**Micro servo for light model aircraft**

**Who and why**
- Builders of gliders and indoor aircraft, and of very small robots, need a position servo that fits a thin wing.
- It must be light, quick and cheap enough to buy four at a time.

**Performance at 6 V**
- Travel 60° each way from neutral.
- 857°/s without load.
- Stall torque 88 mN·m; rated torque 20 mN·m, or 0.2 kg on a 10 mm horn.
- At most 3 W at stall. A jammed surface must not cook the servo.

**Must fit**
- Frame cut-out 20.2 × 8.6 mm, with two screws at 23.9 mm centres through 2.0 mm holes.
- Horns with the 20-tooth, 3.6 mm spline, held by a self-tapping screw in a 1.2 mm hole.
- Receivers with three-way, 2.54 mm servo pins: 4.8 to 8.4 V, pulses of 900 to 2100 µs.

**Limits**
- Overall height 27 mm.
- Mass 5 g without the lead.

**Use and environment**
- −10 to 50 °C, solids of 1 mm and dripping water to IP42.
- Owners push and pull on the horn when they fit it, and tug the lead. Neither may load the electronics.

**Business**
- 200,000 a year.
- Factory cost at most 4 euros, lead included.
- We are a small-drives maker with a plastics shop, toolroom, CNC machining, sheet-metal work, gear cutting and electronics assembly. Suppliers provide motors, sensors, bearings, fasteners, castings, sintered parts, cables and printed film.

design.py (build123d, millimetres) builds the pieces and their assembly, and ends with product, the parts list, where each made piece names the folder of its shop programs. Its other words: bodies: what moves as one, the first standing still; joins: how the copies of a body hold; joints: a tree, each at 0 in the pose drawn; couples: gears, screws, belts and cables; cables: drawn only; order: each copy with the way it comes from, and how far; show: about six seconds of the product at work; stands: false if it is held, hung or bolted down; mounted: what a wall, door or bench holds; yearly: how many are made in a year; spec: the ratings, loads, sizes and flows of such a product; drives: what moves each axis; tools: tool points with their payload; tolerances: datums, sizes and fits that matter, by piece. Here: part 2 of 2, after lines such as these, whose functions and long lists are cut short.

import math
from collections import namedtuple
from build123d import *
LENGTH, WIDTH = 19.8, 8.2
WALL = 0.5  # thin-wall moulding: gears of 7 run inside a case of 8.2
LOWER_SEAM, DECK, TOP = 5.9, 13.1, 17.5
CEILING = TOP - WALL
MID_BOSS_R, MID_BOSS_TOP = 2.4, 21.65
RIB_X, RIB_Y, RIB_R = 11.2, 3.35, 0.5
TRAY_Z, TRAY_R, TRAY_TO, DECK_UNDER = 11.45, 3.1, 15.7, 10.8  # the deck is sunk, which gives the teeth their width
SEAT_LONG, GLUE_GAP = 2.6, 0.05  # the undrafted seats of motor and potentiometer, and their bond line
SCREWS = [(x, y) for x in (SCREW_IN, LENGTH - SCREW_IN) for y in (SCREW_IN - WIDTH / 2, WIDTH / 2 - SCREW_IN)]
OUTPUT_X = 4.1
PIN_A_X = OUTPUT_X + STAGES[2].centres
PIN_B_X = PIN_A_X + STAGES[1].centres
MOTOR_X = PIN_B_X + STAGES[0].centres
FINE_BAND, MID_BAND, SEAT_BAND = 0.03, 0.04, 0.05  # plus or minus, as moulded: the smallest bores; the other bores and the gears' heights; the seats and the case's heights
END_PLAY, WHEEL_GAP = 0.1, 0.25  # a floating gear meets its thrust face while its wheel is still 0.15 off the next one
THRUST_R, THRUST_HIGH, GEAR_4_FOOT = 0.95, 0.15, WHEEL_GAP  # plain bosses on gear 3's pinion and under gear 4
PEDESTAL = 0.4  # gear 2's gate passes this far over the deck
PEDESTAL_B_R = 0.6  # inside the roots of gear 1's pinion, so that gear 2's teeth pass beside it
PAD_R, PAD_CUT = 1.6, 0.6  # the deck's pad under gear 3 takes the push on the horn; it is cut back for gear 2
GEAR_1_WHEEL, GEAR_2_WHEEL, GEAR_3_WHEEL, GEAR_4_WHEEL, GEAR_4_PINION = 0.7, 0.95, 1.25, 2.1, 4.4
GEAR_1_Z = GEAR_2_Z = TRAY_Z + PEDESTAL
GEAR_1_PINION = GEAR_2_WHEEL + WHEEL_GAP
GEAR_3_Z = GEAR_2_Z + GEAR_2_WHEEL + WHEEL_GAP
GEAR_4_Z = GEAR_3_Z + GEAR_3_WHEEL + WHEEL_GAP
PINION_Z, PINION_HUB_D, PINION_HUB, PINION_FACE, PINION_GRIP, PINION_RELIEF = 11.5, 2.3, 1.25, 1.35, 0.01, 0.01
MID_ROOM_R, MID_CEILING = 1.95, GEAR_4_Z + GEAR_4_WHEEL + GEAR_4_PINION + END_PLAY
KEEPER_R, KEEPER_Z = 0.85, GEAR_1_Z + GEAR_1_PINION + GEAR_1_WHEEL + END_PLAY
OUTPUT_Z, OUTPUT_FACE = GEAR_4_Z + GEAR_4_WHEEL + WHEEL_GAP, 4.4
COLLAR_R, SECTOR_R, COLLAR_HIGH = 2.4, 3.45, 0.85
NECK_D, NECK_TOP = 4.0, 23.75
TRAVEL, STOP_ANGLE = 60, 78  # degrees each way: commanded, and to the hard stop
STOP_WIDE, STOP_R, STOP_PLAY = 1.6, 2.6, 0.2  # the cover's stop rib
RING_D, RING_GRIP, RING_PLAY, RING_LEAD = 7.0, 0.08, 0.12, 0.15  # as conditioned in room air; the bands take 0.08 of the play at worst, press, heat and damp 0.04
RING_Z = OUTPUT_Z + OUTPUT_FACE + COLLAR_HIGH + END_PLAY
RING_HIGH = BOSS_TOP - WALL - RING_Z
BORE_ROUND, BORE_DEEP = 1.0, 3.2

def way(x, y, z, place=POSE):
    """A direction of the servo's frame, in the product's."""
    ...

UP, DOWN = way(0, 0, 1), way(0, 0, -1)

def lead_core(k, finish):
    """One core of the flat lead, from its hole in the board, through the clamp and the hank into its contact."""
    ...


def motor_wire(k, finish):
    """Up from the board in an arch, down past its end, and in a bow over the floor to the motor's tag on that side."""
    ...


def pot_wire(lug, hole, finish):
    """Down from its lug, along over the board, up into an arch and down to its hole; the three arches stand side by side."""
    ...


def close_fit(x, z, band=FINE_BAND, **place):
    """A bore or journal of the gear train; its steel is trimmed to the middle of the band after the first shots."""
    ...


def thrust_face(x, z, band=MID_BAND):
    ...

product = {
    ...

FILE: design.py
    # Rail VM: 4.8 to 8.4 V from the receiver, by the plug (3 A) and the lead's red and black cores (30 AWG) to J1; 0.5 A at stall, 0.7 A in each pulse on 8.4 V.
    # Rail 3.3 V: from the board's regulator U3, 5 mA, for the controller U1, the bridge's logic and the potentiometer's track.
    # Motor: bridge U2 (11 V, 1.8 A), by the red and blue wires from M1. U1 reads VM through R2 and R3 and gives the motor 6 V at most, and 5.94 V while the output stands still;
    # after about half a second of stall it falls back to a little over the rated torque, which is 0.5 W of heat at most.
    # Potentiometer: ends on 3.3 V and ground by the red and black wires, wiper to U1's converter by the yellow one.
    # Command: pulses of 900 to 2100 us on the white core, through R1 to U1. There is no brake and no stop button: without pulses the motor coasts.
    "cables": [
        lead_core(-1, "white plastic"),
        lead_core(0, "red plastic"),
        lead_core(1, "black plastic"),
        motor_wire(-1, "red plastic"),
        motor_wire(1, "blue plastic"),
        pot_wire(1, 0, "black plastic"),
        pot_wire(-1, 1, "red plastic"),
        pot_wire(0, 2, "yellow plastic"),
    ],
    "order": [
        {"put": ["Middle case-1"]},
        {"put": ["Gear pin A-1", "Gear pin B-1"], "from": UP, "travel": 4},
        {"group": "motor", "steps": [{"put": ["Motor-1", "Motor rotor-1"]}, {"put": ["Motor pinion-1"], "from": UP, "travel": 6}]},
        {"put": ["@motor"], "from": DOWN, "travel": 15},
        {"put": ["Potentiometer-1", "Potentiometer shaft-1"], "from": DOWN, "travel": 19},
        {"put": ["Gear 2-1"], "from": UP, "travel": 11},
        {"put": ["Gear 1-1"], "from": UP, "travel": 8},
        {"put": ["Gear 3-1"], "from": UP, "travel": 8},
        {"put": ["Gear 4-1"], "from": UP, "travel": 8},
        # The potentiometer is turned to mid-track. The gear is pushed on until it stands on gear 3, with its sector away from the cover's rib.
        {"put": ["Output gear-1"], "from": UP, "travel": 5},
        # The ring is pressed into the open cover, up to the roof.
        {"group": "cover", "steps": [{"put": ["Top cover-1"]}, {"put": ["Bearing ring-1"], "from": DOWN, "travel": 12}]},
        {"put": ["@cover"], "from": UP, "travel": 14},
        # The board comes programmed. The lead is passed through the window, which the tongue hasn't yet closed, and all eight wires are soldered before the board is laid in.
        {"group": "base", "steps": [{"put": ["Bottom cover-1"]}, {"put": ["Control board-1"], "from": UP, "travel": 6}]},
        {"put": ["@base"], "from": DOWN, "travel": 6},
        {"put": [f"Case screw-{k + 1}" for k in range(len(SCREWS))], "from": DOWN, "travel": 17},
        {"put": ["Label-1"], "from": way(0, -1, 0), "travel": 5},
        # The contacts come crimped to the lead and latched in the plug.
        {"put": ["Plug-1", "Plug contact-1", "Plug contact-2", "Plug contact-3"], "from": [0, 0, 1], "travel": 10},
    ],
    "show": [
        {"move": {"output": TRAVEL}, "seconds": 1.2},
        {"move": {"output": -TRAVEL}, "seconds": 2},
        {"move": {"output": TRAVEL / 2}, "seconds": 1.5},
        {"move": {"output": 0}, "seconds": 1},
    ],
    "stands": False,
    "mounted": ["Top cover-1", "Plug-1"],  # the tabs are screwed to the model; the plug is held only by its lead until it is on a receiver
    "spec": {"grams": 4.5, "volts": 6, "watts": 3, "ip": 42, "celsius": [-10, 50], "loads": [{"joint": "output", "newton_metres": 0.088}],
             "work": [{"drive": "rotor", "by": "motor", "out": "output", "travel": 2 * TRAVEL, "newtons": 88, "rated": 0.85}]},
    # Seats, bores, centres and thrust faces take the closest bands that moulding holds.
    "tolerances": {
        "Middle case": {"datums": [[RIB_X, WIDTH / 2 - WALL / 2, DECK], [PIN_A_X, 0, TRAY_Z - END_PLAY], [PIN_B_X, 0, TRAY_Z + PEDESTAL / 2]],
                        "features": [close_fit(OUTPUT_X, (DECK_UNDER + TRAY_Z) / 2, MID_BAND, position=0.095), close_fit(PIN_A_X, TRAY_Z - END_PLAY, SEAT_BAND, position=0.085),
                                     close_fit(PIN_B_X, TRAY_Z + PEDESTAL / 2, position=0.095), close_fit(MOTOR_X, DECK_UNDER - SEAT_LONG / 2, MID_BAND, position=0.1),
                                     thrust_face(PIN_A_X + THRUST_R - END_PLAY, GEAR_2_Z, SEAT_BAND), thrust_face(PIN_B_X + PEDESTAL_B_R - END_PLAY, GEAR_1_Z, SEAT_BAND),
                                     thrust_face(OUTPUT_X - PAD_R + END_PLAY, GEAR_3_Z, SEAT_BAND)]},
        "Top cover": {"datums": [[RIB_X, WIDTH / 2 - WALL / 2, DECK], [PIN_A_X, 0, MID_BOSS_TOP - END_PLAY], [PIN_B_X, 0, CEILING - WALL]],
                      "features": [close_fit(OUTPUT_X, RING_Z + RING_HIGH / 2, SEAT_BAND, position=0.095), close_fit(PIN_A_X, MID_BOSS_TOP - END_PLAY, position=0.085),
                                   close_fit(PIN_B_X, CEILING - WALL, position=0.095), thrust_face(PIN_A_X + THRUST_R, MID_CEILING, SEAT_BAND),
                                   thrust_face(PIN_B_X + KEEPER_R - END_PLAY, KEEPER_Z, SEAT_BAND), thrust_face(OUTPUT_X - STOP_R, RING_Z + RING_HIGH, SEAT_BAND)]},
        "Bearing ring": {"features": [close_fit(0, RING_HIGH / 2, MID_BAND), close_fit(-RING_D / 2, RING_HIGH / 2, SEAT_BAND), thrust_face(STOP_R, RING_HIGH, SEAT_BAND)]},
        "Output gear": {"features": [close_fit(NECK_D / 2, RING_Z + RING_HIGH / 2 - OUTPUT_Z, MID_BAND), close_fit(0, BORE_ROUND / 2),
                                     thrust_face(COLLAR_R, OUTPUT_FACE + COLLAR_HIGH)]},
        "Gear 4": {"features": [close_fit(0, GEAR_4_WHEEL), thrust_face(THRUST_R, GEAR_4_WHEEL + GEAR_4_PINION)]},
        "Gear 3": {"features": [close_fit(0, GEAR_3_WHEEL, MID_BAND), thrust_face(THRUST_R - END_PLAY, OUTPUT_Z - GEAR_3_Z)]},
        "Gear 2": {"features": [close_fit(0, GEAR_2_WHEEL), thrust_face(THRUST_R - END_PLAY, GEAR_4_Z - GEAR_4_FOOT - GEAR_2_Z)]},
        "Gear 1": {"features": [close_fit(0, GEAR_1_PINION), thrust_face(KEEPER_R, GEAR_1_PINION + GEAR_1_WHEEL)]},
        "Motor pinion": {"features": [close_fit(0, PINION_HUB / 2)]},
    },
}
